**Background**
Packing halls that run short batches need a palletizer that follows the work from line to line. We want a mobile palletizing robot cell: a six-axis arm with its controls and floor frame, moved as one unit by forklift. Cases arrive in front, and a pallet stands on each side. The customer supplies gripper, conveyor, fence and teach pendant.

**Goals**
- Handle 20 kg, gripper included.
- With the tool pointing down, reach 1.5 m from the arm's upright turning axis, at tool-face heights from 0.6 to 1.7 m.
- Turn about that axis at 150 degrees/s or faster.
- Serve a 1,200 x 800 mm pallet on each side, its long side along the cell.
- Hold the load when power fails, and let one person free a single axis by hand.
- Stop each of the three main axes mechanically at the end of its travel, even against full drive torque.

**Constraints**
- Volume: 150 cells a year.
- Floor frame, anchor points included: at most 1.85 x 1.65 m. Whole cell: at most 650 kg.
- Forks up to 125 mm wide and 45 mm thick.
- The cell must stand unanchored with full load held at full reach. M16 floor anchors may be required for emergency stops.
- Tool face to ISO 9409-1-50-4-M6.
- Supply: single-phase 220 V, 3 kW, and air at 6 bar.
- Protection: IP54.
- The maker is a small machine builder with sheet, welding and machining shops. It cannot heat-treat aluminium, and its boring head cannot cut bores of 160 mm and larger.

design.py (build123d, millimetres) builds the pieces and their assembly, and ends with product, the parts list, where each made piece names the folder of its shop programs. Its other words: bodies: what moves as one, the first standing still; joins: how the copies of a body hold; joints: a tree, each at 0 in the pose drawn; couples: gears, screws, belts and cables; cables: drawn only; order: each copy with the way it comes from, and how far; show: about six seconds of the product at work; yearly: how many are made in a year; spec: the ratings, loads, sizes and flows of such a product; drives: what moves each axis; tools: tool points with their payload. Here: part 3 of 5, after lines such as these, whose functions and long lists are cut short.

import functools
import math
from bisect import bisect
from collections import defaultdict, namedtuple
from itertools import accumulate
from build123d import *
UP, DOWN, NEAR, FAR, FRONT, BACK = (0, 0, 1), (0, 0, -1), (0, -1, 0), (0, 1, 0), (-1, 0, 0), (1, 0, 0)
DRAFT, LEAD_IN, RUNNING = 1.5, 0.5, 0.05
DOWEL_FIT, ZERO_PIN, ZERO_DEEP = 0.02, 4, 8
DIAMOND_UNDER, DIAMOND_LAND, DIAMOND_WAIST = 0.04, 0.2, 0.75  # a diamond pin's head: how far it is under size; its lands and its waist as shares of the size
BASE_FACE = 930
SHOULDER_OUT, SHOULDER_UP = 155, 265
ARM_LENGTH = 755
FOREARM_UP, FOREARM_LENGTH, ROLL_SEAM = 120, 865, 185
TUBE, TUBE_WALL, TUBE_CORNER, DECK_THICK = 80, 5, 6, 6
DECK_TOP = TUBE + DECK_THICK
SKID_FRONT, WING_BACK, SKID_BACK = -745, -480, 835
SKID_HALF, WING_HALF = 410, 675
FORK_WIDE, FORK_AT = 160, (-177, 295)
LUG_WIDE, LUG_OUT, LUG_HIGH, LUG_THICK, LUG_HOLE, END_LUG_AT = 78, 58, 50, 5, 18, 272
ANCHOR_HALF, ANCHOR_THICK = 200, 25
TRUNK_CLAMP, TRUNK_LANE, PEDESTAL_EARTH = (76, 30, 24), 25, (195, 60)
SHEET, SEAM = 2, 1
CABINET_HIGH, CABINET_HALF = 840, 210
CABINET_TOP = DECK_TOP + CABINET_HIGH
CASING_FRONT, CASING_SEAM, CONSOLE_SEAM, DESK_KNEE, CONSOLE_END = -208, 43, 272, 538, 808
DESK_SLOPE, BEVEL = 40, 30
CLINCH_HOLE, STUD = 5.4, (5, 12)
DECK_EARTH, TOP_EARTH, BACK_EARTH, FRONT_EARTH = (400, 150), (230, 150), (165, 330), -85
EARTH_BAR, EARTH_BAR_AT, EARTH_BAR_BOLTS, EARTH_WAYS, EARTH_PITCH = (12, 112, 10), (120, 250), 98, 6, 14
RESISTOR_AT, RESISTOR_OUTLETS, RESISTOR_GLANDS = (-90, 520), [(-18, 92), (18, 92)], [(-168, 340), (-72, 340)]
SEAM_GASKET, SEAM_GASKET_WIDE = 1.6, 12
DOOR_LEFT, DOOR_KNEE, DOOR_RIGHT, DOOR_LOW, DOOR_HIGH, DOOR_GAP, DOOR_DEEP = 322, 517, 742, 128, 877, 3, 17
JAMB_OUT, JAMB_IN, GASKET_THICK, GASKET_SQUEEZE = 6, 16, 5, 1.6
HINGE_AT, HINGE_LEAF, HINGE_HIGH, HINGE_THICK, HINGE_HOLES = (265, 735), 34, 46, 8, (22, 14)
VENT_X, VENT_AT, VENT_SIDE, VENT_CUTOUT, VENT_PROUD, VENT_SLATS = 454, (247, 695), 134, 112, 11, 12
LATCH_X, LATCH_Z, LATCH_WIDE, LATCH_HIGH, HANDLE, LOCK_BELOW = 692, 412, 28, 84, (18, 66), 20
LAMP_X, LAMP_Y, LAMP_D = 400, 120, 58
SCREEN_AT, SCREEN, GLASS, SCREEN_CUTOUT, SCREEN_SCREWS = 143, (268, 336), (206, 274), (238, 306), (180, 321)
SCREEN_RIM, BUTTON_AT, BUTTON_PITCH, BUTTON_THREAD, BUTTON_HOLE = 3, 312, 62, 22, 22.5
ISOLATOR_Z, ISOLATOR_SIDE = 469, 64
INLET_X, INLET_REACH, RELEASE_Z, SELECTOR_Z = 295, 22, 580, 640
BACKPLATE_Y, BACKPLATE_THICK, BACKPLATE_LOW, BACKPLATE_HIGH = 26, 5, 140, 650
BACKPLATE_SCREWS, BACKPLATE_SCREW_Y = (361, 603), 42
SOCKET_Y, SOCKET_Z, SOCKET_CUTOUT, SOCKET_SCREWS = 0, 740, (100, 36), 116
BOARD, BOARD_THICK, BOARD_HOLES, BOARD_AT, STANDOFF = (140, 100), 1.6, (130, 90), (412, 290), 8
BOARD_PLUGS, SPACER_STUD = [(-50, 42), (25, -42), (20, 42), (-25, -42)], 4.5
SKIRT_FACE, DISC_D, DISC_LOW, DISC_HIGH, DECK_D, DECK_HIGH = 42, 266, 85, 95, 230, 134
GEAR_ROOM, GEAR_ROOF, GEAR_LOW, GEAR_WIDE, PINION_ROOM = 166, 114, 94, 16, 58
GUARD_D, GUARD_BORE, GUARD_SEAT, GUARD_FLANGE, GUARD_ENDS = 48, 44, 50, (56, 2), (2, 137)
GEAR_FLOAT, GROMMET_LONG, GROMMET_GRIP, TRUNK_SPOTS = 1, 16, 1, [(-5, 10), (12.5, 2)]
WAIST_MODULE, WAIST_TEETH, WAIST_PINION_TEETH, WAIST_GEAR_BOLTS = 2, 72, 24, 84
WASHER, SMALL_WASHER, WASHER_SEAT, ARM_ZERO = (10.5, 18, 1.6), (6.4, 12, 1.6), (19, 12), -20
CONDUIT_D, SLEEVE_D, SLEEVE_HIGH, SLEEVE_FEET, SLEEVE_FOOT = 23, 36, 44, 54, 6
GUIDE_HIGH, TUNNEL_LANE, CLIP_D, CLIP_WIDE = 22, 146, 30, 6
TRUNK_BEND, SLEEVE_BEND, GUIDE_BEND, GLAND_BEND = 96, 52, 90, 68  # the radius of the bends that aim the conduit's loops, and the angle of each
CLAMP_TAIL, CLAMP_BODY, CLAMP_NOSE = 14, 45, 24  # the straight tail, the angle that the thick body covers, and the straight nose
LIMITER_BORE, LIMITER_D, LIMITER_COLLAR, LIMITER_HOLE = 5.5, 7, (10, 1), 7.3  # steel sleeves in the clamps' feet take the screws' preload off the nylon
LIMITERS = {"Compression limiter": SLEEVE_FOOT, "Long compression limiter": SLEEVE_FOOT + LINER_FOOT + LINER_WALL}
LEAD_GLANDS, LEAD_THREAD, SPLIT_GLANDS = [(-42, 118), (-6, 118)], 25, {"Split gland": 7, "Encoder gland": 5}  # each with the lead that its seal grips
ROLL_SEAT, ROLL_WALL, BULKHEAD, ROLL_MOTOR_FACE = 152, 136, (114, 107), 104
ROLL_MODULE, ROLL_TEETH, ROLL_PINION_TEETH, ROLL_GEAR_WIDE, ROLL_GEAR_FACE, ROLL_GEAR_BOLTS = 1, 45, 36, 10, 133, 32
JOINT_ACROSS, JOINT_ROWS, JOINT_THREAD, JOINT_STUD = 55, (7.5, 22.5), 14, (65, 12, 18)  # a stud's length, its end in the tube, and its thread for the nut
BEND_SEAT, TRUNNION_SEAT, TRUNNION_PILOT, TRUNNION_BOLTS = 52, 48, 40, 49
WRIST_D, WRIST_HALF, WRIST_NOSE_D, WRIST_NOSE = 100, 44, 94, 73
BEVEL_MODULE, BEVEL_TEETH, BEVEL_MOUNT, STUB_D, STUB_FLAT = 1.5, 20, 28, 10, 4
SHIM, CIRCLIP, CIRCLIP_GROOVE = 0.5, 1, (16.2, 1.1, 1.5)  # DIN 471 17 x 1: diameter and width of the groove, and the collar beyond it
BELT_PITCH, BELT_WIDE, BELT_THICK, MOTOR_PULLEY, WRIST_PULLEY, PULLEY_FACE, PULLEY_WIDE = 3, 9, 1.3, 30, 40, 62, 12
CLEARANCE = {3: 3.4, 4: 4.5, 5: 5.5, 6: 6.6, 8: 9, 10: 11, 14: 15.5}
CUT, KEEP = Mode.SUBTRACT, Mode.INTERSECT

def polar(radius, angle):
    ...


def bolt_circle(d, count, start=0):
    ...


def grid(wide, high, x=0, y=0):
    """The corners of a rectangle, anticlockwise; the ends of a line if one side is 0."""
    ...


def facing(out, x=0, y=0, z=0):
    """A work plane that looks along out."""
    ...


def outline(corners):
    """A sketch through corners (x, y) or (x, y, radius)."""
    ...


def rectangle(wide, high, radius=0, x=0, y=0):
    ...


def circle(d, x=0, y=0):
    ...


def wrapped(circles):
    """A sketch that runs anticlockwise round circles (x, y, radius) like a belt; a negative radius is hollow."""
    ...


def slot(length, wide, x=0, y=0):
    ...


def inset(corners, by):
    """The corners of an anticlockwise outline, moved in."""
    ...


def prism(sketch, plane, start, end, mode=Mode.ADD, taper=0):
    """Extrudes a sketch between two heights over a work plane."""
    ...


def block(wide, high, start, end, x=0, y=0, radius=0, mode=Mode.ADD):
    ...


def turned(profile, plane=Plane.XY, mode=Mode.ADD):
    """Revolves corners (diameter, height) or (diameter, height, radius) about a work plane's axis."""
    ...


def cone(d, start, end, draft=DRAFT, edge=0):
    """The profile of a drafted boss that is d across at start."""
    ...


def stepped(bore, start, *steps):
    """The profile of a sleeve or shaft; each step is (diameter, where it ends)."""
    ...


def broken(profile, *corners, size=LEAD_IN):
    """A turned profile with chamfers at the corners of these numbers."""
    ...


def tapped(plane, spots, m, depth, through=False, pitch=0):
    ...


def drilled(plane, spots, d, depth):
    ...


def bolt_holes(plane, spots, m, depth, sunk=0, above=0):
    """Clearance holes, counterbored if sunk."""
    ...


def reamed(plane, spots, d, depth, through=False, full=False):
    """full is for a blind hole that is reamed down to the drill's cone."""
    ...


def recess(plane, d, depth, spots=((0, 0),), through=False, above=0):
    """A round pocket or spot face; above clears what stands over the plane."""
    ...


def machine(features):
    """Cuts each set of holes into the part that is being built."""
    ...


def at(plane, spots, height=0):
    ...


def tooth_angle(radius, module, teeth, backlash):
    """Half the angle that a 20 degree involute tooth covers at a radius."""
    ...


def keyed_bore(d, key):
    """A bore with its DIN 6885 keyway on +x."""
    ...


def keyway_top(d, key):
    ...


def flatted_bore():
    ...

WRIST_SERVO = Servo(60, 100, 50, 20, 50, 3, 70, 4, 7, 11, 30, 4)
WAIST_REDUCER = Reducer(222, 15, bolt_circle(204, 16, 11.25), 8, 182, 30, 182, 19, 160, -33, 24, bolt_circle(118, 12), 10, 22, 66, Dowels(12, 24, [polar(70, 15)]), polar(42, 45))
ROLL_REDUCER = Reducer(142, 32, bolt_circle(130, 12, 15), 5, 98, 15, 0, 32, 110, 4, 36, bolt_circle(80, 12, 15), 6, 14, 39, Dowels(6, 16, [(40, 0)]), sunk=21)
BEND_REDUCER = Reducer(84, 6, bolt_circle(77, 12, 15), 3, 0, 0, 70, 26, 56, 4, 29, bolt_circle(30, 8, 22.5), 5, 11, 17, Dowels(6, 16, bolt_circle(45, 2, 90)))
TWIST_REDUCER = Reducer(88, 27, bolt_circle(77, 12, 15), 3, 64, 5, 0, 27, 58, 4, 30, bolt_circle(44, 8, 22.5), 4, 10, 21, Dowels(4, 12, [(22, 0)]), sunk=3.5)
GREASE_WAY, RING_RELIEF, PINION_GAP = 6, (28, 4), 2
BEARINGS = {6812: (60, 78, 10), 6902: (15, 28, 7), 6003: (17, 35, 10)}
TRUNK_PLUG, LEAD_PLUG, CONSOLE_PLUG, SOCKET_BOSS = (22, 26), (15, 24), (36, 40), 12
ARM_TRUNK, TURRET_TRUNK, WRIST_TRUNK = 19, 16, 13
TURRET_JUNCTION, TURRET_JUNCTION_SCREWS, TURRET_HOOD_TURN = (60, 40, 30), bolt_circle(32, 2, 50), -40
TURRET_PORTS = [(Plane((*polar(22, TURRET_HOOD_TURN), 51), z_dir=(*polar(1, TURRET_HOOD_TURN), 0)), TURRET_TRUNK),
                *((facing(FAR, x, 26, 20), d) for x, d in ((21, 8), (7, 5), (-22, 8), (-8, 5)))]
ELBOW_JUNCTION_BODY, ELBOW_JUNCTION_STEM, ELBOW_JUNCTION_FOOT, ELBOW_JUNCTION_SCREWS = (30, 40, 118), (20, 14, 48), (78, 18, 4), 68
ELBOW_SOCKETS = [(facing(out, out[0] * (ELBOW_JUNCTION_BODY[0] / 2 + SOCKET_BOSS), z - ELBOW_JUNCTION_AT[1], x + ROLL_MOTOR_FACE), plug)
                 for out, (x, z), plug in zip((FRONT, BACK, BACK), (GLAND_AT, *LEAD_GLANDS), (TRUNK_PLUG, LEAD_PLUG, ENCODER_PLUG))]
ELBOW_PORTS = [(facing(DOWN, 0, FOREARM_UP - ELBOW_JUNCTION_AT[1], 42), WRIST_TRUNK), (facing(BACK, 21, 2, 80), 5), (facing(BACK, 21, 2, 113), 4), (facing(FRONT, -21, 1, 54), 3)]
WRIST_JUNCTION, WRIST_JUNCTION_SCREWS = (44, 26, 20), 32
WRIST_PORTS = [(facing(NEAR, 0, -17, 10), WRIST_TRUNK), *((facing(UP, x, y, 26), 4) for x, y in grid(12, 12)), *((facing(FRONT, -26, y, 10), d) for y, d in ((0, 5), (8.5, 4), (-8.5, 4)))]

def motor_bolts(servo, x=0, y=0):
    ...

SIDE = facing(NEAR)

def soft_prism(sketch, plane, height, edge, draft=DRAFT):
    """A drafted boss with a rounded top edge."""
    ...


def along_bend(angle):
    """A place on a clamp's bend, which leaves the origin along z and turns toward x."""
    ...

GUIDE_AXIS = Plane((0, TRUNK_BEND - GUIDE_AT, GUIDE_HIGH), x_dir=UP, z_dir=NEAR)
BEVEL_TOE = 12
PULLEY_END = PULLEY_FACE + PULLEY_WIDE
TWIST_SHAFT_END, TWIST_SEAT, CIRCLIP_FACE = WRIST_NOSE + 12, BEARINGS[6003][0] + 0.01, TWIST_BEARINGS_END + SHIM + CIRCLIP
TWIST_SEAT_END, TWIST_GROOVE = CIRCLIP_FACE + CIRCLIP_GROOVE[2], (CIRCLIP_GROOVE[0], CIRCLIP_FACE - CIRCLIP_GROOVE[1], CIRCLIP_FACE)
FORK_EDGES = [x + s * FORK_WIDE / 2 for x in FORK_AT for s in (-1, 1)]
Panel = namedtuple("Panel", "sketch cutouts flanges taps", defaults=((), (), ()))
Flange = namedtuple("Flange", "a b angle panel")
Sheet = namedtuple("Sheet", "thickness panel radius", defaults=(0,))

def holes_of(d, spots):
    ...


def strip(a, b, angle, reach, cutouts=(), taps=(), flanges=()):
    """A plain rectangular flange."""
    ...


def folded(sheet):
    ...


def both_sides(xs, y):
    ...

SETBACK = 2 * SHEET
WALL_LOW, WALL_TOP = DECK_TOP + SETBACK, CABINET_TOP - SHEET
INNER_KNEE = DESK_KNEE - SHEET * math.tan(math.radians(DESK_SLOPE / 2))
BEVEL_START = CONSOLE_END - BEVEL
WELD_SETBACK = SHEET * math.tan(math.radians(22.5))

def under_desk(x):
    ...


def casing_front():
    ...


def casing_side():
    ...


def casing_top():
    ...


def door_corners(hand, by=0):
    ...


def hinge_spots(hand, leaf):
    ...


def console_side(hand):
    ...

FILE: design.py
def console_end():
    setback = SETBACK * math.tan(math.radians(22.5))
    half, high = CABINET_HALF - BEVEL - setback, under_desk(CONSOLE_END) - DECK_TOP
    reach = BEVEL * math.sqrt(2) - setback - WELD_SETBACK
    near, far = (under_desk(CONSOLE_END - run / math.sqrt(2)) - DECK_TOP for run in (setback, setback + reach))
    bevels = [Flange((-half, DECK_TOP), (-half, DECK_TOP + high), 45, Panel(outline([(0, 0), (near, 0), (far, reach), (0, reach)]))),
              Flange((half, DECK_TOP + high), (half, DECK_TOP), 45, Panel(outline([(high - near, 0), (high, 0), (high, reach), (high - far, reach)])))]
    cutouts = [circle(BUTTON_HOLE, 0, ISOLATOR_Z), *holes_of(CLEARANCE[5], [(-BACKPLATE_SCREW_Y, z) for z in BACKPLATE_SCREWS])]
    return Sheet(SHEET, Panel(rectangle(2 * half, high, y=DECK_TOP + high / 2), cutouts, bevels), SHEET)


BUTTON_YS = [k * BUTTON_PITCH for k in range(-2, 3)]


def console_top():
    """Its outer face is z = SHEET; the desk folds down."""
    setback = SETBACK * math.tan(math.radians(DESK_SLOPE / 2))
    start, knee, wide = CONSOLE_SEAM + SEAM / 2, DESK_KNEE - setback, 2 * CABINET_HALF
    down = lambda x: (x - INNER_KNEE) / math.cos(math.radians(DESK_SLOPE)) - setback / 2
    corners = [(0, 0), (wide, 0), (wide, down(BEVEL_START)), (wide - BEVEL, down(CONSOLE_END)), (BEVEL, down(CONSOLE_END)), (0, down(BEVEL_START))]
    cutouts = [rectangle(*SCREEN_CUTOUT[::-1], 3, CABINET_HALF, SCREEN_AT - setback), *holes_of(CLEARANCE[4], grid(*SCREEN_SCREWS[::-1], CABINET_HALF, SCREEN_AT - setback)),
               *holes_of(BUTTON_HOLE, [(CABINET_HALF + y, BUTTON_AT - setback) for y in BUTTON_YS])]
    desk = Flange((knee, CABINET_HALF), (knee, -CABINET_HALF), -DESK_SLOPE, Panel(outline(corners), cutouts))
    return Sheet(SHEET, Panel(rectangle(knee - start, wide, x=(knee + start) / 2), holes_of(BUTTON_HOLE, both_sides([LAMP_X], LAMP_Y)), [desk]), SHEET)


def console_back():
    half = CABINET_HALF - SHEET
    right = [(half - 3, DECK_TOP), (half, WALL_LOW), (half, WALL_TOP)]
    cutouts = [rectangle(*SOCKET_CUTOUT, 3, SOCKET_Y, SOCKET_Z), *holes_of(CLEARANCE[5], [(BACKPLATE_SCREW_Y, z) for z in BACKPLATE_SCREWS]),
               *holes_of(CLEARANCE[4], grid(SOCKET_SCREWS, 0, SOCKET_Y, SOCKET_Z) + tab_spots(RESISTOR, *RESISTOR_AT)), *holes_of(16.5, RESISTOR_GLANDS),
               *holes_of(CLEARANCE[5], grid(0, EARTH_BAR_BOLTS, *EARTH_BAR_AT)), circle(STUD[0], *BACK_EARTH)]
    return Sheet(SHEET, Panel(outline(right + [(-x, y) for x, y in right[::-1]]), cutouts))


def pan(corners, deep, cutouts):
    """A face with a flange along each edge. The flanges meet at the corners, which are welded shut and ground flush; the welds are not drawn"""
    points, flanges, relief = [Vector(*c) for c in corners], [], 0.3
    overhang = lambda k: relief + SHEET * math.tan(math.radians((points[k] - points[k - 1]).get_angle(points[k - 1] - points[k - 2])) / 2) - 0.05
    for k, (b, a) in enumerate(zip(points[-1:] + points, points)):
        short = (b - a).normalized() * relief
        start, end = -overhang((k + 1) % len(points)), (b - a).length - 2 * relief + overhang(k)
        flanges.append(Flange(tuple(a + short)[:2], tuple(b - short)[:2], 90, Panel(rectangle(end - start, deep - SETBACK, 0, (start + end) / 2, (deep - SETBACK) / 2))))
    return Sheet(SHEET, Panel(outline(corners), cutouts, flanges), SHEET)


def door(hand):
    cutouts = [*(rectangle(VENT_CUTOUT, VENT_CUTOUT, 2, hand * VENT_X, z) for z in VENT_AT), circle(BUTTON_HOLE, hand * LATCH_X, LATCH_Z),
               *holes_of(CLEARANCE[5], hinge_spots(hand, 1))]
    return pan(door_corners(hand, DOOR_GAP + SETBACK), DOOR_DEEP, cutouts)


JAMB_FLOOR = DOOR_DEEP + GASKET_THICK - GASKET_SQUEEZE


def jamb(hand):
    """The gutter behind the door's edge; its flanges point outward, so it is drawn as seen from outside"""
    return pan(door_corners(-hand, SETBACK - JAMB_OUT - SHEET), JAMB_FLOOR, [outline([(*c, 5) for c in door_corners(-hand, JAMB_IN)])])


GASKET_EDGES = door_corners(1, -3), door_corners(1, JAMB_IN - 3)
SEAM_EDGES = [inset(grid(2 * CABINET_HALF, CABINET_HIGH, 0, DECK_TOP + CABINET_HIGH / 2), by) for by in (0, SEAM_GASKET_WIDE)]


# What the backplate carries: piece, size, side, and the x and height of each copy
Case = namedtuple("Case", "wide high deep")
LARGE_DRIVE, SMALL_DRIVE = Case(70, 180, 165), Case(44, 150, 140)
CONTROLLER, RESISTOR, MAINS_FILTER, POWER_SUPPLY = Case(170, 110, 55), Case(60, 215, 30), Case(100, 70, 50), Case(150, 90, 38)
REGULATOR, AIR_VALVE = Case(44, 110, 50), Case(96, 28, 34)
BREAKER, CONTACTOR, SAFETY_RELAY, IO_COUPLER, NETWORK_SWITCH, TERMINALS = Case(36, 84, 70), Case(45, 78, 86), Case(45, 100, 110), Case(96, 100, 68), Case(28, 100, 76), Case(110, 56, 44)
BRAKE_BATTERY = Case(68, 99, 107)
RAIL_LENGTH, RAIL_X, RAIL_AT, RAIL_SCREWS, TAB = 360, 516, (430, 570), 258, 3.5
DRIVE_AT = [(348 + 78 * k, 535) for k in range(3)] + [(570 + 50 * k, 550) for k in range(3)]
SCREWED = {"Large drive": (LARGE_DRIVE, -1, DRIVE_AT[:3]), "Small drive": (SMALL_DRIVE, -1, DRIVE_AT[3:]), "Controller": (CONTROLLER, -1, [(400, 350)]),
           "Mains filter": (MAINS_FILTER, -1, [(660, 220)]), "Power supply": (POWER_SUPPLY, -1, [(380, 212)]),
           "Air regulator": (REGULATOR, 1, [(690, 250)]), "Air valve": (AIR_VALVE, 1, [(590, 290)])}
ON_RAIL = {"Breaker": (BREAKER, [(610, RAIL_AT[1])]), "Branch breaker": (BREAKER, [(652, RAIL_AT[1])]), "Contactor": (CONTACTOR, [(550, RAIL_AT[1]), (495, RAIL_AT[1])]),
           "Safety relay": (SAFETY_RELAY, [(436, RAIL_AT[1])]), "Network switch": (NETWORK_SWITCH, [(390, RAIL_AT[1])]), "IO coupler": (IO_COUPLER, [(430, RAIL_AT[0])]), "Terminal strip": (TERMINALS, [(570, RAIL_AT[0])]),
           "Brake battery": (BRAKE_BATTERY, [(662, RAIL_AT[0])])}
EARTH_AT = (540, 200)


def tab_spots(box, x=0, z=0):
    return grid(0, box.high + 14, x, z)


def backplate():
    """Seen from the near door"""
    start, end = CONSOLE_SEAM + SEAM / 2 + SHEET + 2 * BACKPLATE_THICK, CONSOLE_END - SHEET - 2 * BACKPLATE_THICK
    taps = [(*spot, 4) for box, _, places in SCREWED.values() for place in places for spot in tab_spots(box, *place)]
    taps += [(*spot, 4) for z in RAIL_AT for spot in grid(RAIL_SCREWS, 0, RAIL_X, z)] + [(*EARTH_AT, 5)]
    out = BACKPLATE_SCREW_Y - BACKPLATE_Y - 2 * BACKPLATE_THICK
    flanges = [strip((start, BACKPLATE_LOW), (start, BACKPLATE_HIGH), -90, 20, taps=[(z - BACKPLATE_LOW, out, 5) for z in BACKPLATE_SCREWS]),
               strip((end, BACKPLATE_HIGH), (end, BACKPLATE_LOW), -90, 20, taps=[(BACKPLATE_HIGH - z, out, 5) for z in BACKPLATE_SCREWS])]
    sketch = rectangle(end - start, BACKPLATE_HIGH - BACKPLATE_LOW, 0, (start + end) / 2, (BACKPLATE_LOW + BACKPLATE_HIGH) / 2)
    return Sheet(BACKPLATE_THICK, Panel(sketch, flanges=flanges, taps=taps + [(*spot, 3) for spot in grid(*BOARD_HOLES, *BOARD_AT)]), BACKPLATE_THICK)


def make_casing_front():
    return folded(casing_front())


def make_casing_side():
    return folded(casing_side())


def make_casing_top():
    return folded(casing_top())


def make_near_console_side():
    return folded(console_side(-1))


def make_far_console_side():
    return folded(console_side(1))


def make_console_end():
    return folded(console_end())


def make_console_top():
    return folded(console_top())


def make_console_back():
    return folded(console_back())


def make_near_door():
    return folded(door(-1))


def make_far_door():
    return folded(door(1))


def make_near_jamb():
    return folded(jamb(-1))


def make_far_jamb():
    return folded(jamb(1))


def make_door_gasket():
    with BuildPart() as gasket:
        prism((outline(GASKET_EDGES[0]) - outline(GASKET_EDGES[1])).face(), Plane.XY, 0, GASKET_THICK)
    return gasket.part


def make_seam_gasket():
    """Stuck on the console's back; the edges of the casing's top and sides press into it"""
    with BuildPart() as gasket:
        prism((outline(SEAM_EDGES[0]) - outline(SEAM_EDGES[1])).face(), Plane.XY, 0, SEAM_GASKET)
    return gasket.part


def make_backplate():
    return folded(backplate())


def make_brake_board():
    """Six switches for the motors' brakes, each with a fast clamp and an input for release by hand"""
    with BuildPart() as board:
        block(*BOARD, 0, BOARD_THICK)
        machine([drilled(facing(UP, z=BOARD_THICK), grid(*BOARD_HOLES), 3.2, BOARD_THICK)])
    return board.part


# ---------------------------------------------------------------- Bought parts

CAP_HEADS = {3: (5.5, 2.5), 4: (7, 3), 5: (8.5, 4), 6: (10, 5), 8: (13, 6), 10: (16, 8)}  # head, key
BUTTON_HEADS = {4: (7.6, 2.2, 2.5), 5: (9.5, 2.75, 3)}  # head, height, key
HEX_HEADS = {14: (21, 8.8), 16: (24, 10)}  # across flats, height


def hexagon(flats):
    return outline(bolt_circle(flats / math.cos(math.pi / 6), 6))


def shank(m, length):
    tip = min(0.12 * m, 0.6)
    return [(0, -length), (m - 2 * tip, -length), (m, tip - length), (m, 0)]


def make_screw(kind, m, length):
    with BuildPart() as screw:
        if kind == "Screw":
            head, key = CAP_HEADS[m]
            turned([*shank(m, length), (head, 0), (head, 0.9 * m), (head - 0.2 * m, m), (0, m)])
            prism(hexagon(key), Plane.XY, 0.45 * m, m, CUT)
        elif kind == "Button screw":
            head, high, key = BUTTON_HEADS[m]
            turned([*shank(m, length), (head, 0), (head, 0.15 * high), (0.85 * head, 0.55 * high), (0.45 * head, high), (0, high)])
            prism(hexagon(key), Plane.XY, 0.4 * high, high, CUT)
        elif kind == "Bolt":
            flats, high = HEX_HEADS[m]
            turned([*shank(m, length), (0, 0)])
            prism(hexagon(flats), Plane.XY, 0, high)
        else:
            turned([*shank(m, length), (0, 0)])
            prism(hexagon(m / 2), Plane.XY, -0.4 * length, 0, CUT)
    return screw.part


def make_ring(bore, outside, high, start=0):
    with BuildPart() as ring:
        turned(stepped(bore, start, (outside, start + high)))
    return ring.part


def make_shim(bore, outside):
    """DIN 988"""
    return make_ring(bore + 0.1, outside - 0.1, SHIM)


def make_dowel(d, length):
    with BuildPart() as dowel:
        turned(broken(stepped(0, 0, (d, length)), 1, 2, size=0.6))
    return dowel.part


def make_diamond_pin(d, length):
    """A round shank, and a head that bears on two lands, toward +y and -y"""
    land, waist = DIAMOND_LAND * d / 2, DIAMOND_WAIST * d / 2
    diamond = outline([(waist, 0), (land, d / 2), (-land, d / 2), (-waist, 0), (-land, -d / 2), (land, -d / 2)])
    with BuildPart() as pin:
        turned(broken(stepped(0, 0, (d, length / 2), (d - DIAMOND_UNDER, length)), 1, 4, size=0.6))
        prism((circle(2 * d) - diamond).face(), Plane.XY, length / 2, length, CUT)
    return pin.part


def make_nut(thread, flats, high):
    with BuildPart() as nut:
        prism(hexagon(flats), Plane.XY, 0, high)
        prism(circle(thread), Plane.XY, 0, high, CUT)
    return nut.part


def make_circlip():
    """DIN 471 17 x 1, as it sits in its groove"""
    bore = CIRCLIP_GROOVE[0]
    with BuildPart() as clip:
        prism(circle(bore + 3.6, -0.5), Plane.XY, 0, CIRCLIP)
        block(4.8, 9, 0, CIRCLIP, x=bore / 2 + 0.8, radius=1.5)
        for cutout in (circle(bore), rectangle(bore, 1.5, x=bore / 2), *holes_of(1.7, grid(0, 5, bore / 2 + 1.5))):
            prism(cutout, Plane.XY, 0, CIRCLIP, CUT)
    return clip.part


def make_clinch_nut():
    with BuildPart() as nut:
        turned(stepped(4, -0.9, (CLINCH_HOLE, 0), (7.9, 2)))
    return nut.part


def make_bearing_ring(number, inner):
    """The balls and shields are drawn as part of the outer ring, and run in the inner ring's track."""
    bore, outside, wide = BEARINGS[number]
    split, shield = bore + 0.32 * (outside - bore), outside - 0.32 * (outside - bore)
    track = lambda more: [(split + more, 0.75 * wide), (split + more - 2, wide / 2), (split + more, wide / 4)]
    with BuildPart() as ring:
        if inner:
            turned([(split, 0), (bore, 0), (bore, wide), (split, wide), *track(0)])
        else:
            turned([(split + RUNNING, 0.3), (shield, 0.3), (shield, 0), (outside, 0), (outside, wide), (shield, wide), (shield, wide - 0.3), (split + RUNNING, wide - 0.3), *track(RUNNING)])
    return ring.part


def make_seal(bore, outside, wide):
    with BuildPart() as seal:
        turned([(bore + 2, 0), (outside, 0), (outside, wide), (outside - 3, wide), (outside - 3, 1.5), (bore + 5, 1.5), (bore + 3, wide - 1), (bore - 0.4, wide - 2.5)])
    return seal.part


def rotor_profile(s, play=0):
    """Shaft, magnet core, brake disc and encoder disc."""
    body = s.length - s.cap_length
    steps = [(0.6 * s.cap, 5 - s.length + 0.4 * s.cap_length), (s.shaft / 2, 8 - body), (0.7 * s.frame, 8 - body + 0.04 * s.length), (s.shaft + 1, -0.68 * body),
             (0.45 * s.frame, -s.flange - 8), (s.shaft + 1, s.pilot_high)]
    profile = stepped(0, 3 - s.length + 0.4 * s.cap_length, *steps)
    if play:
        return [(2 * x, y) for x, y in inset([(d / 2, h) for d, h in profile], -play)[1:-1]]
    return profile


def servo_sockets(s):
    """Where the power and the encoder socket leave the case, toward +x."""
    return (s.frame / 2 + s.boss, 0, -0.63 * s.length), (s.cap / 2 + s.boss, 0, 13 - s.length)


def make_servo_case(s):
    """AC servo motor; the flange face is z = 0 and the shaft points up."""
    body, corner = s.length - s.cap_length, s.circle / 2 - CAP_HEADS[s.m][0] / 2 - 0.7
    cavity = rotor_profile(s, RUNNING)
    with BuildPart() as case:
        block(s.frame, s.frame, -s.flange, 0, radius=0.09 * s.frame)
        for across, start, end in ((s.frame - 3, -s.flange, -0.55 * s.length), (s.frame, -0.55 * s.length, -0.71 * s.length), (s.frame - 8, -0.71 * s.length, -body)):
            prism((rectangle(across, across) & Rot(0, 0, 45) * rectangle(2 * corner, 2 * corner)).face(), Plane.XY, start, end)
        turned(cone(s.cap, -body, -s.length, 2, 4))
        if s.frame > 60:
            block(s.cap + 8, s.cap + 8, -body - 6, -body, radius=12)
            for flute in [Rot(0, 0, turn) * rectangle(8, 0.1 * s.frame, 2, s.frame / 2, 0.2 * k * s.frame) for turn in range(0, 360, 90) for k in (-1, 0, 1)]:
                prism(flute, Plane.XY, -0.55 * s.length, -s.flange - 6, CUT)
        turned(broken(stepped(0, 0, (s.pilot - 0.03, s.pilot_high)), 2))
        for (x, _, z), d in zip(servo_sockets(s), (23, 12)):
            if s.frame > 60:
                turned(stepped(0, -6 - s.boss, (d + 5, 10), (d, 20)), facing(BACK, x, 0, z))
            else:
                prism(rectangle(18, 14, 2), facing(BACK, 0, 0, z), x - 5, x + 8)
        turned([(0, cavity[0][1]), *cavity, (0, cavity[-1][1])], mode=CUT)
        machine([bolt_holes(facing(UP), motor_bolts(s), s.m, s.flange)])
    return case.part


def make_servo_rotor(s):
    with BuildPart() as rotor:
        turned(rotor_profile(s))
        turned(broken(stepped(0, s.pilot_high, (s.shaft, s.stub)), 2))
        top = keyway_top(s.shaft, s.key) - 0.2
        block(top, s.key, 0.35 * s.stub, s.stub - 3, x=top / 2)
    return rotor.part


def make_plug(d, out, drop):
    """A keyed screw-on plug along z; it turns toward +x if it has a drop."""
    with BuildPart() as plug:
        turned([(d, -9), (d + 5, -9), (d + 5, 4), (d + 1, 5), (d + 1, out, d / 3), (0, out), (0, 0), (d, 0)])
        if drop:
            turned(stepped(0, 0, (d - 1, drop - 8), (d - 5, drop)), facing(BACK, z=out - d / 2 - 1))
    return plug.part


def reducer_collar(r):
    return max(r.rear, 0) + 5, min(r.face, r.body_long) - 5


def make_reducer_case(r):
    """Ring gear and main bearing; the teeth are not drawn."""
    low, high = reducer_collar(r)
    outside = [(r.pilot - 0.03, 0)] * bool(r.pilot) + [(r.outer, r.flange)] + [(r.body - 0.03, r.body_long)] * bool(r.body)
    with BuildPart() as case:
        profile = stepped(0, -r.pilot_long, *outside)
        turned(broken(profile, 1, len(profile) - 2))
        turned(stepped(0, r.rear - RUNNING, (r.output + 2 * RUNNING, low - RUNNING), (r.output + 7, high + RUNNING), (r.output + 2 * RUNNING, r.face)), mode=CUT)
        prism(circle(r.journal + 2 * RUNNING), Plane.XY, -r.pilot_long, r.face, CUT)
        machine([bolt_holes(facing(UP, z=r.flange), r.bolts, r.m, r.flange, r.sunk)])
        if r.case_dowels:
            machine([drilled(facing(UP, z=r.flange), r.case_dowels.spots, r.case_dowels.d + DOWEL_FIT, r.flange)])
        if r is TWIST_REDUCER:
            machine([recess(facing(DOWN, z=-r.pilot_long), *RING_RELIEF)])
    return case.part


def input_room(r):
    """Where the input's collar starts and ends, and how far the input reaches."""
    hollow = r in (WAIST_REDUCER, ROLL_REDUCER)
    start = r.rear + (4 if r.rear > 0 else 14)
    return start, start + 5, r.face - (2 if hollow else r.thread + 3 if r is BEND_REDUCER else 6)

def make_reducer_output(r):
    low, high = reducer_collar(r)
    start, end, reach = input_room(r)
    with BuildPart() as output:
        turned(broken(stepped(0, r.rear, (r.output - 0.02, low), (r.output + 6, high), (r.output - 0.02, r.face)), 6))
        turned(stepped(0, r.rear, (r.journal + 2 * RUNNING, start - RUNNING), (r.journal + 7, end + RUNNING), (r.journal + 2 * RUNNING, max(reach, end + 1) + 1)), mode=CUT)
        if r in (WAIST_REDUCER, ROLL_REDUCER):
            prism(circle(GUARD_D + 4 if r is WAIST_REDUCER else 22), Plane.XY, r.rear, r.face, CUT)
        machine([*reducer_threads(r), reamed(facing(UP, z=r.face), r.dowels.spots, r.dowels.d + DOWEL_FIT, r.dowels.long / 2 + 1)])
        if r.grease:
            machine([drilled(facing(UP, z=r.face), [r.grease], GREASE_WAY, r.face - r.rear)])
    return output.part


def reducer_threads(r):
    return [tapped(facing(UP, z=r.face), r.spots, r.out_m, r.thread)]


WAIST_HUB_FACE, ROLL_HUB_FACE = SKIRT_FACE - GEAR_LOW, ROLL_GEAR_FACE - ROLL_SEAT
HUB_THREADS = {WAIST_REDUCER.journal: tapped(facing(DOWN, z=WAIST_HUB_FACE), bolt_circle(WAIST_GEAR_BOLTS, 6), 5, 12, True),
               ROLL_REDUCER.journal: tapped(facing(DOWN, z=ROLL_HUB_FACE), bolt_circle(ROLL_GEAR_BOLTS, 4), 3, 8)}


def make_reducer_input(r, servo=None, motor_face=0):
    """Input gear or wave generator, with what couples it to its drive."""
    start, end, reach = input_room(r)
    inside = [(r.journal, start), (r.journal + 6, end), (r.journal, max(reach, end + 1))]
    with BuildPart() as drive:
        if servo:
            turned(broken(stepped(0, motor_face + servo.pilot_high + 2, *inside), 1))
            prism(keyed_bore(servo.shaft, servo.key), Plane.XY, motor_face, motor_face + servo.stub + 1, CUT)
        elif r is WAIST_REDUCER:
            turned(stepped(GUARD_D + 4, WAIST_HUB_FACE, (96, WAIST_HUB_FACE + 12), *inside))
            machine([recess(facing(DOWN, z=WAIST_HUB_FACE), 60.03, 5), HUB_THREADS[r.journal]])
        elif r is ROLL_REDUCER:
            turned(stepped(22, ROLL_HUB_FACE, *inside))
            machine([recess(facing(DOWN, z=ROLL_HUB_FACE), 25.03, 4), HUB_THREADS[r.journal]])
        elif r is BEND_REDUCER:
            seat_face = BEND_SEAT + r.flange
            turned(stepped(0, seat_face - PULLEY_END, (STUB_D - 0.02, seat_face - PULLEY_FACE), *inside))
            block(STUB_D, STUB_D, seat_face - PULLEY_END, seat_face - PULLEY_FACE, x=STUB_FLAT + STUB_D / 2, mode=CUT)
        else:
            turned(stepped(0, TWIST_SEAT_END + 0.5 - WRIST_NOSE, *inside))
            prism(flatted_bore(), Plane.XY, -r.pilot_long, TWIST_SHAFT_END - WRIST_NOSE + 1, CUT)
    return drive.part


def pulley_d(teeth):
    return teeth * BELT_PITCH / math.pi - 0.76


def pulley_thread(teeth):
    return tapped(facing(BACK, pulley_d(teeth) / 2, 0, PULLEY_WIDE / 2), [(0, 0)], 4, pulley_d(teeth) / 2 - 2, True)


def make_pulley(teeth):
    """HTD 3M, with two flanges."""
    d = pulley_d(teeth)
    with BuildPart() as pulley:
        prism((circle(d) - holes_of(1.9, bolt_circle(d - 0.6, teeth))).face(), Plane.XY, 1, PULLEY_WIDE - 1)
        for start in (0, PULLEY_WIDE - 1):
            prism(circle(d + 5), Plane.XY, start, start + 1)
        prism(keyed_bore(WRIST_SERVO.shaft, WRIST_SERVO.key) if teeth == MOTOR_PULLEY else flatted_bore(), Plane.XY, 0, PULLEY_WIDE, CUT)
        machine([pulley_thread(teeth)])
    return pulley.part


def make_belt(centres):
    """The teeth are not drawn"""
    loop = lambda more: wrapped([(0, 0, pulley_d(WRIST_PULLEY) / 2 + more), (centres, 0, pulley_d(MOTOR_PULLEY) / 2 + more)])
    with BuildPart() as belt:
        prism((loop(BELT_THICK) - loop(0)).face(), Plane.XY, -BELT_WIDE / 2, BELT_WIDE / 2)
    return belt.part


BEVEL_THREAD = tapped(facing(BACK, 11, 0, BEVEL_MOUNT - 5), [(0, 0)], 4, 9, True)


def make_bevel_gear():
    """A mitre gear with its apex at the origin."""
    pitch = BEVEL_MODULE * BEVEL_TEETH / 2
    cone_length = pitch * math.sqrt(2)
    flank = []
    for rise in (-1.25, -0.6, 0, 0.5, 1):
        spread = math.tan(math.pi / 4 + math.atan(rise * BEVEL_MODULE / cone_length))
        flank.append((spread, math.sqrt(2) * tooth_angle(cone_length + rise * BEVEL_MODULE, BEVEL_MODULE, BEVEL_TEETH * math.sqrt(2), 0.1)))
    ring = [polar(spread, 360 * k / BEVEL_TEETH + side * half) for k in range(BEVEL_TEETH) for side in (-1, 1) for spread, half in flank[::-side]]
    heel, toe = 2 * pitch, 1.4 * pitch
    with BuildPart() as gear:
        add(Solid.make_loft([Wire.make_polygon([(x * z, y * z, z) for x, y in ring]) for z in (8, 18)], ruled=True))
        turned([(0, BEVEL_TOE), (2 * (toe - BEVEL_TOE), BEVEL_TOE), (2 * (toe - 9), 9), (2 * (heel - 9), 9), (2 * (heel - 17.5), 17.5), (0, 17.5)], mode=KEEP)
        turned(stepped(0, 16, (22, BEVEL_MOUNT)))
        prism(flatted_bore(), Plane.XY, 0, BEVEL_MOUNT, CUT)
        machine([BEVEL_THREAD])
    return gear.part


def junction_threads():
    return tapped(facing(DOWN), grid(WRIST_JUNCTION_SCREWS, 0), 4, 10)


def sockets(ports, long):
    for plane, d in ports:
        prism(circle(d + 3.5), plane, -long, 0)


def make_junction():
    """The turret's connector box, with a hood that grips the trunk"""
    wide, deep, high = TURRET_JUNCTION
    with BuildPart() as junction:
        turned(stepped(0, 0, (46, 5), (22, 63)))
        block(wide, deep, 5, high, radius=3)
        sockets(TURRET_PORTS[:1], 22)
        sockets(TURRET_PORTS[1:], 8)
        machine([bolt_holes(facing(UP, z=high), TURRET_JUNCTION_SCREWS, 4, high)])
    return junction.part


def make_elbow_junction():
    with BuildPart() as junction:
        block(*ELBOW_JUNCTION_FOOT[:2], 0, ELBOW_JUNCTION_FOOT[2], radius=4)
        block(*ELBOW_JUNCTION_STEM[:2], 0, ELBOW_JUNCTION_STEM[2])
        block(*ELBOW_JUNCTION_BODY[:2], ELBOW_JUNCTION_STEM[2], ELBOW_JUNCTION_BODY[2], y=(ELBOW_JUNCTION_BODY[1] - ELBOW_JUNCTION_STEM[1]) / 2)
        for plane, (d, _) in ELBOW_SOCKETS:
            prism(circle(d), plane, -SOCKET_BOSS, 0)
        sockets(ELBOW_PORTS, 6)
        machine([bolt_holes(facing(UP, z=ELBOW_JUNCTION_FOOT[2]), grid(ELBOW_JUNCTION_SCREWS, 0), 4, ELBOW_JUNCTION_FOOT[2])])
    return junction.part


def make_wrist_junction():
    with BuildPart() as junction:
        block(*WRIST_JUNCTION[:2], 0, WRIST_JUNCTION[2], radius=3)
        sockets(WRIST_PORTS, 7)
        machine([junction_threads()])
    return junction.part


def make_trunk_clamp():
    """A twin clamp that presses both trunks onto a tie of the pedestal"""
    with BuildPart() as clamp:
        block(*TRUNK_CLAMP[:2], 0, TRUNK_CLAMP[2], radius=3)
        for lane, d in ((-TRUNK_LANE, ARM_TRUNK), (TRUNK_LANE, TURRET_TRUNK)):
            prism(wrapped([(lane, -d, d / 2), (lane, d / 2 - 0.5, d / 2)]), SIDE, -TRUNK_CLAMP[1], TRUNK_CLAMP[1], CUT)
        machine([bolt_holes(facing(UP, z=TRUNK_CLAMP[2]), [(0, 0)], 6, TRUNK_CLAMP[2])])
    return clamp.part


def make_guard_grommet():
    """Slit to each hole. It shuts the waist guard's lower mouth, and holds both trunks so that they turn with the guard"""
    with BuildPart() as grommet:
        turned(broken(stepped(0, -3, (GUARD_D + 2, 0), (GUARD_BORE + GROMMET_GRIP, GROMMET_LONG)), 4, size=1))
        for d, (x, y) in zip((ARM_TRUNK, TURRET_TRUNK), TRUNK_SPOTS):
            prism(circle(d, x, y), Plane.XY, -3, GROMMET_LONG, CUT)
            prism(outline([(x - 0.1, y), (x + 0.1, y), (x + 0.1, y + GUARD_D), (x - 0.1, y + GUARD_D)]), Plane.XY, -3, GROMMET_LONG, CUT)
    return grommet.part


def make_split_gland(name):
    return make_fitting(LEAD_THREAD, 8, SPLIT_GLANDS[name], 28, (26, 6), (28, 18))


AIR_TUBE, AIR_THREAD, AIR_STOP = 4, 11, -2


def make_air_port():
    """A bulkhead union with a collet at each end."""
    with BuildPart() as port:
        add(make_fitting(10, AIR_THREAD, AIR_TUBE, 14, (12, 8), (14, 10)))
        turned(stepped(AIR_TUBE, -AIR_THREAD - 3, (8, -AIR_THREAD - 2), (6, -AIR_THREAD)))
        turned(stepped(2.5, AIR_STOP, (AIR_TUBE, AIR_STOP + 1)))
    return port.part


def make_fitting(thread, long, bore, flats, *steps):
    """A gland, socket or air port: its thread points down from z = 0, with a hexagon and round steps above."""
    with BuildPart() as fitting:
        turned(stepped(bore, -long, (thread, 0), *steps))
        if flats:
            prism((hexagon(flats) - circle(thread)).face(), Plane.XY, 0, 3.5)
    return fitting.part


def make_angled_inlet(thread, flats, d, bore, pins=0):
    """A panel plug or air fitting whose mouth looks along the wall, to -x, so that what is plugged in stays out of the door's sweep"""
    mouth = facing(FRONT, -INLET_REACH, 0, d / 2 + 4)
    with BuildPart() as inlet:
        add(make_fitting(thread, 8, 0, flats, (d - 3, d / 2 + 4)))
        turned([(0, 0), (d, 0), (d, -INLET_REACH - d / 2, d / 4), (0, -INLET_REACH - d / 2)], mouth)
        prism(circle(bore), mouth, -14, 0, CUT)
        if pins:
            prism(rectangle(3, 3, 0, bore / 2), mouth, -14, 0)
            for spot in bolt_circle(bore / 2, pins, 180 / pins):
                prism(circle(min(2.5, 12 / pins), *spot), mouth, -14, -3)
        else:
            prism(circle(bore - 2), mouth, -INLET_REACH - 3, 0, CUT)
            prism(circle(bore - 2), Plane.XY, -8, d / 2 + 3, CUT)
    return inlet.part


def make_conduit_clip():
    with BuildPart() as clip:
        turned(stepped(CLIP_D, 0, (CLIP_D + 2, CLIP_WIDE)))
        block(8, 4, 0, CLIP_WIDE, y=CLIP_D / 2 + 2.5)
    return clip.part


def make_limiter(name):
    with BuildPart() as limiter:
        turned(broken(stepped(LIMITER_BORE, -LIMITERS[name], (LIMITER_D, 0), LIMITER_COLLAR), 1, size=0.3))
    return limiter.part


LAMP_HEAD = [(LAMP_D + 2, 0), (LAMP_D + 2, 3), (LAMP_D, 3), (LAMP_D, 31, LAMP_D / 2 - 2), (0, 31)]
STOP_HEAD = [(28, 0), (28, 9), (18, 9), (18, 20), (34, 20), (34, 33, 6), (0, 33)]
BUZZER_HEAD = [(29, 0), (29, 15, 5), (0, 15)]
SELECTOR_HEAD = [(28, 0), (28, 6), (20, 8), (18, 20, 2), (0, 20)]
BUTTON_HEAD = [(25, 0), (25, 2), (22, 4), (17, 4), (17, 7, 1), (0, 7)]


def make_panel_device(*head):
    """A lamp or button for a 22.5 hole; the panel's face is z = 0, and head is its profile above."""
    with BuildPart() as device:
        turned([(0, -44), (20, -44), (20, -14), (BUTTON_THREAD, -14), (BUTTON_THREAD, 0), *head])
    return device.part


def make_isolator_plate():
    with BuildPart() as plate:
        add(make_panel_device((0, 0)))
        add(soft_prism(rectangle(ISOLATOR_SIDE, ISOLATOR_SIDE, 6), Plane.XY, 12, 2))
        turned(stepped(0, -30, (12, -26), (8 + 2 * RUNNING, 12)), mode=CUT)
    return plate.part


def make_isolator_knob():
    with BuildPart() as knob:
        turned(stepped(0, -30 + RUNNING, (11.8, -26 - RUNNING), (8, 12 + RUNNING), (52, 20)))
        add(soft_prism(rectangle(14, 54, 5), Plane.XY.offset(20), 16, 3, 5))
    return knob.part


def make_isolator_block():
    with BuildPart() as switch:
        block(46, 62, -72, -SHEET, radius=3)
        turned(stepped(0, -45, (20.5, -15), (BUTTON_THREAD, 0)), mode=CUT)
    return switch.part


SCREEN_THREADS = tapped(facing(DOWN), grid(*SCREEN_SCREWS), 4, 5.5, True)


def make_touch_screen():
    with BuildPart() as screen:
        add(soft_prism(rectangle(*SCREEN, 4), Plane.XY, 5.5, 1))
        block(SCREEN[0] - 2 * SCREEN_RIM, SCREEN[1] - 2 * SCREEN_RIM, 5.5, 7, radius=1)
        block(SCREEN_CUTOUT[0] - 2, SCREEN_CUTOUT[1] - 2, -42, 0, radius=4)
        block(*GLASS, 5.5, 7, mode=CUT)
        machine([SCREEN_THREADS])
    return screen.part


def make_screen_glass():
    with BuildPart() as glass:
        block(*GLASS, 5.5, 6.8)
    return glass.part


def make_vent(fan):
    """A louvred filter that clips into the door, with or without its fan; the door's face is z = 0."""
    pitch, body = (VENT_SIDE - 18) / VENT_SLATS, VENT_CUTOUT - 0.6
    with BuildPart() as vent:
        block(VENT_SIDE, VENT_SIDE, 0, VENT_PROUD, radius=4)
        for k in range(VENT_SLATS):
            low = 12 - VENT_SIDE / 2 + k * pitch
            prism(outline([(low, VENT_PROUD + 1), (low + 3, 2), (low + 7, 2), (low + 6, VENT_PROUD + 1)]), facing(BACK), 3 - VENT_SIDE / 2, VENT_SIDE / 2 - 3, CUT)
        block(body, body, -18, 0, radius=3)
        block(body - 3, body - 3, -18, 0, radius=2, mode=CUT)
        block(body - 12, body - 12, 0, 4, radius=2, mode=CUT)
        for side in (1, -1):
            barb = [(side * body / 2, -SHEET), (side * (VENT_CUTOUT / 2 + 0.5), -SHEET), (side * body / 2, -SHEET - 6)]
            prism(outline(barb), facing(BACK), -12, 12)
        if fan:
            block(body, body, -21, -18, radius=3)
            block(92, 92, -44, -21, radius=6)
            prism(circle(88), Plane.XY, -44, -18, CUT)
            prism(circle(36), Plane.XY, -44, -22)
            for k in range(7):
                prism(Rot(0, 0, 360 * k / 7) * outline([(10, -3), (44.5, -6), (44.5, 6), (10, 3)]), Plane.XY, -44, -42)
    return vent.part


HINGE_PIN = HINGE_THICK - 1


def hinge_threads(leaf):
    return tapped(facing(DOWN), grid(0, 2 * HINGE_HOLES[1], leaf * HINGE_HOLES[0]), 5, HINGE_THICK - 1, True)


def make_hinge_leaf(leaf):
    """The frame's leaf (-1) has both end knuckles and the pin, the door's (1) the middle knuckle."""
    pin, third = facing(NEAR, z=HINGE_PIN), HINGE_HIGH / 4
    with BuildPart() as hinge:
        block(HINGE_LEAF - 7, HINGE_HIGH, 0, HINGE_THICK, x=leaf * (HINGE_LEAF + 7) / 2, radius=2)
        for start, end in [(-third + 0.05, third - 0.05)] if leaf > 0 else [(-2 * third + 2, -third), (third, 2 * third - 2)]:
            prism(circle(12), pin, start, end)
            prism(rectangle(8, 6, 0, leaf * 4, -3), pin, start, end)
        prism(circle(5 + 0.1 * (leaf > 0)), pin, -third, third, CUT if leaf > 0 else Mode.ADD)
        machine([hinge_threads(leaf)])
    return hinge.part


CAM_FACE = JAMB_FLOOR + SHEET


def make_latch_body():
    with BuildPart() as latch:
        add(soft_prism(rectangle(LATCH_WIDE, LATCH_HIGH, 10), Plane.XY, 5, 2))
        turned(stepped(0, RUNNING - CAM_FACE, (BUTTON_THREAD, 0)))
        prism(circle(10 + 2 * RUNNING), Plane.XY, -CAM_FACE, 5, CUT)
    return latch.part


SPINDLE_THREAD = tapped(facing(DOWN, z=-CAM_FACE - 2.8), [(0, 0)], 5, 10)


def make_latch_spindle():
    """It carries the flat handle, with the key's cylinder low in it."""
    with BuildPart() as spindle:
        turned(stepped(0, -CAM_FACE, (10, 5 + RUNNING), (14, 6)))
        add(soft_prism(rectangle(*HANDLE, 5), Plane.XY.offset(6), 4, 1))
        prism(circle(12, 0, -LOCK_BELOW), Plane.XY, 10, 11)
        block(1.5, 7, 8, 11, y=-LOCK_BELOW, mode=CUT)
        block(7, 7, -CAM_FACE - 2.8, -CAM_FACE)
        machine([SPINDLE_THREAD])
    return spindle.part


def make_latch_tongue():
    """It points to +x, behind the jamb; the ramps round its end draw the door onto its gasket."""
    long = DOOR_RIGHT - LATCH_X + 2
    with BuildPart() as tongue:
        prism((slot(long, 18, long / 2 - 9) - rectangle(7.05, 7.05)).face(), Plane.XY, -CAM_FACE - 3, -CAM_FACE)
        for side in (1, -1):
            prism(outline([(side * 3, -CAM_FACE), (side * 10, -CAM_FACE), (side * 10, -CAM_FACE - 2.8)]), facing(BACK), 13, long, CUT)
        prism(outline([(long - 14, -CAM_FACE), (long - 8, -CAM_FACE), (long - 8, -CAM_FACE - 2.8)]), SIDE, -10, 10, CUT)
    return tongue.part


def make_screwed_unit(box, ribs=0):
    """A cased unit with a screw tab above and below, and its terminals in front"""
    with BuildPart() as unit:
        block(box.wide, box.high, 0, box.deep - 8, radius=2)
        block(min(box.wide, 30), box.high + 26, 0, TAB, radius=2)
        for k in (-1, 0, 1):
            wide = box.wide > box.high
            block(*((0.24 * box.wide, 14) if wide else (14, 0.24 * box.high)), box.deep - 8, box.deep, *((0.3 * k * box.wide, 0) if wide else (0, 0.3 * k * box.high)))
        for k in range(ribs):
            block(3, box.high, 8, 0.45 * box.deep, x=(k - (ribs - 1) / 2) * 7, mode=CUT)
        machine([bolt_holes(facing(UP, z=TAB), tab_spots(box), 4, TAB)])
    return unit.part


def make_braking_resistor():
    """Potted in a ribbed aluminium case; its two sheathed leads leave through sealed outlets"""
    wide, high, deep = RESISTOR
    with BuildPart() as resistor:
        block(wide, high, 0, deep)
        block(wide / 2, high + 26, 0, TAB, radius=2)
        for k in range(-3, 4):
            block(3, 0.8 * high, deep - 3, deep, x=8 * k, y=-0.1 * high, mode=CUT)
        for spot in RESISTOR_OUTLETS:
            prism(circle(14, *spot), Plane.XY, deep, deep + 6)
        machine([bolt_holes(facing(UP, z=TAB), tab_spots(RESISTOR), 4, TAB)])
    return resistor.part


def make_rail():
    """Top-hat rail EN 60715, 35 x 7.5"""
    half = [(13.5, 0), (13.5, 6.5), (17.5, 6.5), (17.5, 7.5), (12.5, 7.5), (12.5, 1)]
    with BuildPart() as rail:
        prism(outline(half + [(-y, z) for y, z in half[::-1]]), facing(BACK), -RAIL_LENGTH / 2, RAIL_LENGTH / 2)
        machine([bolt_holes(facing(UP, z=1), grid(RAIL_SCREWS, 0), 4, 1)])
    return rail.part


def make_rail_unit(box):
    """A unit whose two sprung hooks snap over the rail's rims"""
    with BuildPart() as unit:
        block(box.wide, box.high, 7.5, 0.7 * box.deep)
        block(box.wide, 45, 0.7 * box.deep, box.deep)
        for side in (1, -1):
            block(box.wide, 4, 7.5, 22, y=side * 18.5, mode=CUT)
            hook = [(17.5, 22), (17.5, 6.5), (16.9, 6.5), (17.7, 3), (19, 3), (19, 22)]
            prism(outline([(side * y, z) for y, z in hook]), facing(BACK), -box.wide / 2, box.wide / 2)
    return unit.part


SOCKET_MOUTHS = [facing(UP, lane, 0, 4 + SOCKET_BOSS) for lane in (-TRUNK_LANE, TRUNK_LANE)]


def make_harness_socket():
    """A sealed panel connector with a round socket for each trunk"""
    with BuildPart() as socket:
        block(SOCKET_SCREWS + 14, SOCKET_CUTOUT[1] + 12, 0, 4, radius=3)
        block(SOCKET_CUTOUT[0] - 1, SOCKET_CUTOUT[1] - 1, -20, 0, radius=4)
        for mouth in SOCKET_MOUTHS:
            prism(circle(CONSOLE_PLUG[0]), mouth, -SOCKET_BOSS, 0)
        machine([bolt_holes(facing(UP, z=4), grid(SOCKET_SCREWS, 0), 4, 4)])
    return socket.part


LUG_GRIP, LUG_BARREL = 1.8, 12


def make_earth_lug():
    """A crimped ring lug on its serrated washer"""
    with BuildPart() as lug:
        prism(wrapped([(0, 0, 5), (LUG_BARREL, 0, 3)]), Plane.XY, 0, LUG_GRIP)
        block(8, 6, LUG_GRIP, 6, x=LUG_BARREL, radius=1)
        machine([bolt_holes(facing(UP, z=LUG_GRIP), [(0, 0)], 5, LUG_GRIP)])
    return lug.part


def earth_ways():
    return [(0, (k - (EARTH_WAYS - 1) / 2) * EARTH_PITCH) for k in range(EARTH_WAYS)]


def make_earth_bar():
    """A brass bar with a screw terminal for each conductor"""
    with BuildPart() as bar:
        block(*EARTH_BAR[:2], 0, EARTH_BAR[2])
        for spot in earth_ways():
            prism(circle(9, *spot), Plane.XY, EARTH_BAR[2], EARTH_BAR[2] + 4)
        machine([bolt_holes(facing(UP, z=EARTH_BAR[2]), grid(0, EARTH_BAR_BOLTS), 5, EARTH_BAR[2])])
    return bar.part


def make_stud():
    with BuildPart() as stud:
        turned(broken(stepped(0, 0, STUD), 2, size=0.6))
    return stud.part


def make_joint_stud():
    """DIN 835"""
    with BuildPart() as stud:
        turned(broken(stepped(0, -JOINT_STUD[1], (6, JOINT_STUD[0])), 1, 2, size=0.6))
    return stud.part


def make_spacer():
    with BuildPart() as spacer:
        add(make_nut(3, 5.5, STANDOFF))
        turned([*shank(3, SPACER_STUD), (3, 1), (0, 1)])
    return spacer.part


# ---------------------------------------------------------------- Where each copy stands, what it moves with, and the order of assembly

PLACES, BODIES, JOINS, LUGS = defaultdict(list), defaultdict(list), [], {}

WORLD = Location()
WAIST = Pos(0, 0, BASE_FACE)
SHOULDER = WAIST * Pos(-SHOULDER_OUT, 0, SHOULDER_UP)
ELBOW = SHOULDER * Pos(0, 0, ARM_LENGTH)
ROLL = ELBOW * facing(FRONT, -ROLL_SEAM, 0, FOREARM_UP).location
WRIST = ELBOW * Pos(-FOREARM_LENGTH, 0, FOREARM_UP)
DESK = Location((DESK_KNEE, 0, CABINET_TOP), (0, DESK_SLOPE, 0))
FLIP = Rot(180, 0, 0)


def point(frame, x=0, y=0, z=0):
    return [round(v, 3) for v in (frame * Pos(x, y, z)).position]


def heading(frame, way=UP):
    return [round(v, 5) + 0 for v in (frame * Pos(*way)).position - frame.position]


def put(piece, places, body="frame", way=None, travel=0, join=None, **more):
    """Records copies of a piece and gives their step of the order; join is (kind, copies that each is joined to)."""
    names = []
    for place in places if isinstance(places, list) else [places]:
        PLACES[piece].append(place)
        names.append(f"{piece}-{len(PLACES[piece])}")
    BODIES[body] += names
    JOINS.extend([name, other, join[0]] for name in names for other in (join or ())[1:])
    return {"put": names, **({"from": list(way), "travel": travel} if way else {}), **more}


def together(*steps):
    """The parts of one bought unit, in one step."""
    return {**steps[0], "put": [name for step in steps for name in step["put"]]}


def aside(name, steps, way, travel):
    return [{"group": name, "steps": steps}, {"put": [f"@{name}"], "from": list(way), "travel": travel}]


def fasten(screw, frame, spots, body="frame", height=0):
    """Screws whose heads bear on a frame's plane, at a height over it."""
    return put(screw, [frame * Pos(x, y, height) for x, y in spots], body, heading(frame), int(screw.rpartition("x")[2]) + 2)


def through(screw, frame, h, body, head_side=True):
    """Screws in a set of clearance holes, from their mouths or from their far ends."""
    if head_side:
        return fasten(screw, frame * h.plane.location, h.spots, body, -h.sunk)
    return fasten(screw, *far_ends(frame, h), body)


def into(screw, frame, h, body, grip):
    """Screws in a set of tapped holes, with their heads grip above the mouths."""
    return fasten(screw, frame * h.plane.location, h.spots, body, grip)


def radial(x, y, z):
    """A place whose x axis points away from the middle."""
    return Location((x, y, z), math.degrees(math.atan2(y, x)))


def dowelled(frame, h, dowels, body, link):
    """Dowels pressed into a link's holes, half their length standing out."""
    places = [frame * h.plane.location * radial(x, y, -dowels.long / 2) for x, y in h.spots]
    return put(f"{dowels.kind} {dowels.d}x{dowels.long}", places, body, heading(frame * h.plane.location), dowels.long, ("press", f"{link}-1"))


def washered(screw, frame, h, body):
    """Screws on hardened washers, which keep their heads from sinking into cast aluminium."""
    floor = frame * h.plane.offset(-h.sunk).location
    return [put("Hardened washer", [floor * Pos(x, y) for x, y in h.spots], body, heading(floor), h.sunk + 2), fasten(screw, floor, h.spots, body, WASHER[2])]


def far_ends(frame, h):
    """The face at the far ends of a set of through holes, and their places on it."""
    return frame * h.plane.offset(-h.depth).location * FLIP, [(x, -y) for x, y in h.spots]


def one_by_one(step, path):
    """Small parts that are led in from the side, each along the path that its place calls for."""
    place = lambda name: PLACES[name.rpartition("-")[0]][int(name.rpartition("-")[2]) - 1].position
    return [{"put": [name], "path": [[round(v, 3) for v in move] for move in path(place(name))]} for name in step["put"]]


def bearing(number, place, outer, inner, way, travel, tight_on=None):
    return together(put(f"Bearing {number} outer", place, outer, way, travel), put(f"Bearing {number} inner", place, inner, join=tight_on and ("press", tight_on)))


def reducer(name, place, case, output, drive, way=None, travel=0, turn=0):
    return together(put(f"{name} reducer case", place, case, way, travel), put(f"{name} reducer output", place, output),
                    put(f"{name} reducer input", place * Rot(0, 0, turn), drive))


def motor(name, place, case, rotor, way=None, travel=0, shaft=None):
    return together(put(f"{name} motor", place, case, way, travel), put(f"{name} motor shaft", shaft or place, rotor))


def plug_places(place, servo, turn):
    power, encoder = (place * facing(BACK, x + 20, y, z).location for x, y, z in servo_sockets(servo))
    return power * Rot(0, 0, turn), encoder


def plugs(place, servo, body, turn):
    return [put(name, where, body, heading(where), 12) for name, where in zip(("Power plug", "Encoder plug"), plug_places(place, servo, turn))]


def mesh(line, teeth, pinion):
    """The pinion's turn at which it meshes with a wheel whose first tooth is at 0, along a line of centres."""
    return Rot(0, 0, line + 180 + (line * teeth + 180) / pinion)


def set_screw(length, frame, h, tip, body):
    """A set screw in a radial hole, whose tip stands that far from the axis."""
    mouth = math.hypot(h.plane.origin.X, h.plane.origin.Y)
    return fasten(f"Set screw M{h.d}x{length}", frame * h.plane.location, h.spots, body, tip + length - mouth) | {"travel": mouth}


def nose_clip(clip, nose, body, halves, turn):
    return put(clip, nose * Location((0, 0, CLAMP_NOSE - CLIP_WIDE - 3), turn), body, heading(nose), 12, ("clamp", *halves))

def sleeve(place, body, screw, limiter, piece="Conduit guide", cap="Guide cap", axis=GUIDE_AXIS, angle=GUIDE_BEND, lift=(4, 0, -4), turn=-90):
    """The lower half is screwed down under the loom, and the cap and its two clips go on over it. lift is the cap's way off, and turn where the clips' locks lie."""
    tube = place * axis.location
    steps = [put(piece, place, body, path=[heading(place, (0, 0, 6)), [0, -100, 0]]),
             put(limiter, at(Plane(place), grid(SLEEVE_FEET, 0), SLEEVE_FOOT), body, heading(place), LIMITERS[limiter] + 2),
             fasten(screw, place, grid(SLEEVE_FEET, 0), body, SLEEVE_FOOT + LIMITER_COLLAR[1]), put(cap, tube, body, path=[heading(tube, lift), [0, -140, 0]])]
    halves, tail = steps[0]["put"] + steps[-1]["put"], tube * Location((0, 0, 0.5 - CLAMP_TAIL), turn)
    return [*steps, nose_clip("Conduit clip", tube * along_bend(angle), body, halves, turn),
            put("Tail clip", tail, body, join=("clamp", *halves), path=[heading(tail, (0, 0, -8)), heading(tail, (0, SLEEVE_D + 2, 0)), [0, -140, 0]])]


def earth_lug(name, place, body="frame", travel=14, path=None):
    LUGS[name] = "Earth lug", len(PLACES["Earth lug"]) + 1
    return put("Earth lug", place, body, path=path) if path else put("Earth lug", place, body, heading(place), travel)


def earthing(name, place, body="frame", path=None):
    return [earth_lug(name, place, body, 10, path), fasten("Screw M5x8", place, [(0, 0)], body, LUG_GRIP)]


def earth_stud(panel, place):
    """A lug on a stud of its own, which is pressed flush into a panel; place is on the inner face, where the paint is masked."""
    return [put("Earth stud", place * Pos(0, 0, -SHEET), "frame", heading(place, DOWN), 14, ("press", panel)), earth_lug(panel, place),
            put("Nut M5", place * Pos(0, 0, LUG_GRIP), "frame", heading(place), 10)]


def skid_steps():
    lying = lambda x, y, turn=0, flip=False: Location((x, y, TUBE / 2), (0, 0, turn)) * Rot(180 * flip, 0, 0)
    rail, wing, cross_back = SKID_HALF - TUBE / 2, WING_HALF - TUBE / 2, SKID_FRONT + TUBE
    steps = [put("Cross tube", lying(SKID_FRONT + TUBE / 2, -WING_HALF, 90))]
    weld = lambda piece, place, *others: steps.append(put(piece, place, "frame", UP, 100, ("weld", *others)))
    for side in (-1, 1):
        weld("Front rail", lying(cross_back, side * rail), "Cross tube-1")
    weld("Fork tube", lying(FORK_AT[0], -SKID_HALF, 90), "Front rail-1", "Front rail-2")
    for side in (-1, 1):
        weld("Middle rail", lying(FORK_EDGES[1], side * rail), "Fork tube-1")
    weld("Fork tube", lying(FORK_AT[1], -SKID_HALF, 90), "Middle rail-1", "Middle rail-2")
    for k, side in ((1, -1), (2, 1)):
        weld("Rear rail", lying(FORK_EDGES[3], side * rail, flip=side > 0), "Fork tube-2")
        weld("Wing end", lying(cross_back, side * wing, flip=side > 0), "Cross tube-1")
        weld("Wing back", lying(WING_BACK - TUBE / 2, side * SKID_HALF, 90 * side, side < 0), f"Wing end-{k}", f"Front rail-{k}")
        weld("Foot lug", Location(((SKID_FRONT + WING_BACK) / 2, side * WING_HALF, 0), (0, 0, 90 - 90 * side)), f"Wing end-{k}")
    weld("End rail", lying(SKID_BACK - TUBE / 2, -rail, 90), "Rear rail-1", "Rear rail-2")
    for side in (-1, 1):
        weld("Foot lug", Location((SKID_BACK, side * END_LUG_AT, 0), (0, 0, -90)), "End rail-1")
    weld("Anchor plate", Pos(0, 0, TUBE - ANCHOR_THICK), "Fork tube-1", "Fork tube-2")
    weld("Deck", Pos(0, 0, TUBE), "Cross tube-1", "End rail-1", "Fork tube-1", "Fork tube-2", *(f"{rail}-{k}" for rail in ("Front rail", "Middle rail", "Rear rail", "Wing end") for k in (1, 2)))
    return steps + earthing("deck", Pos(*DECK_EARTH, DECK_TOP))
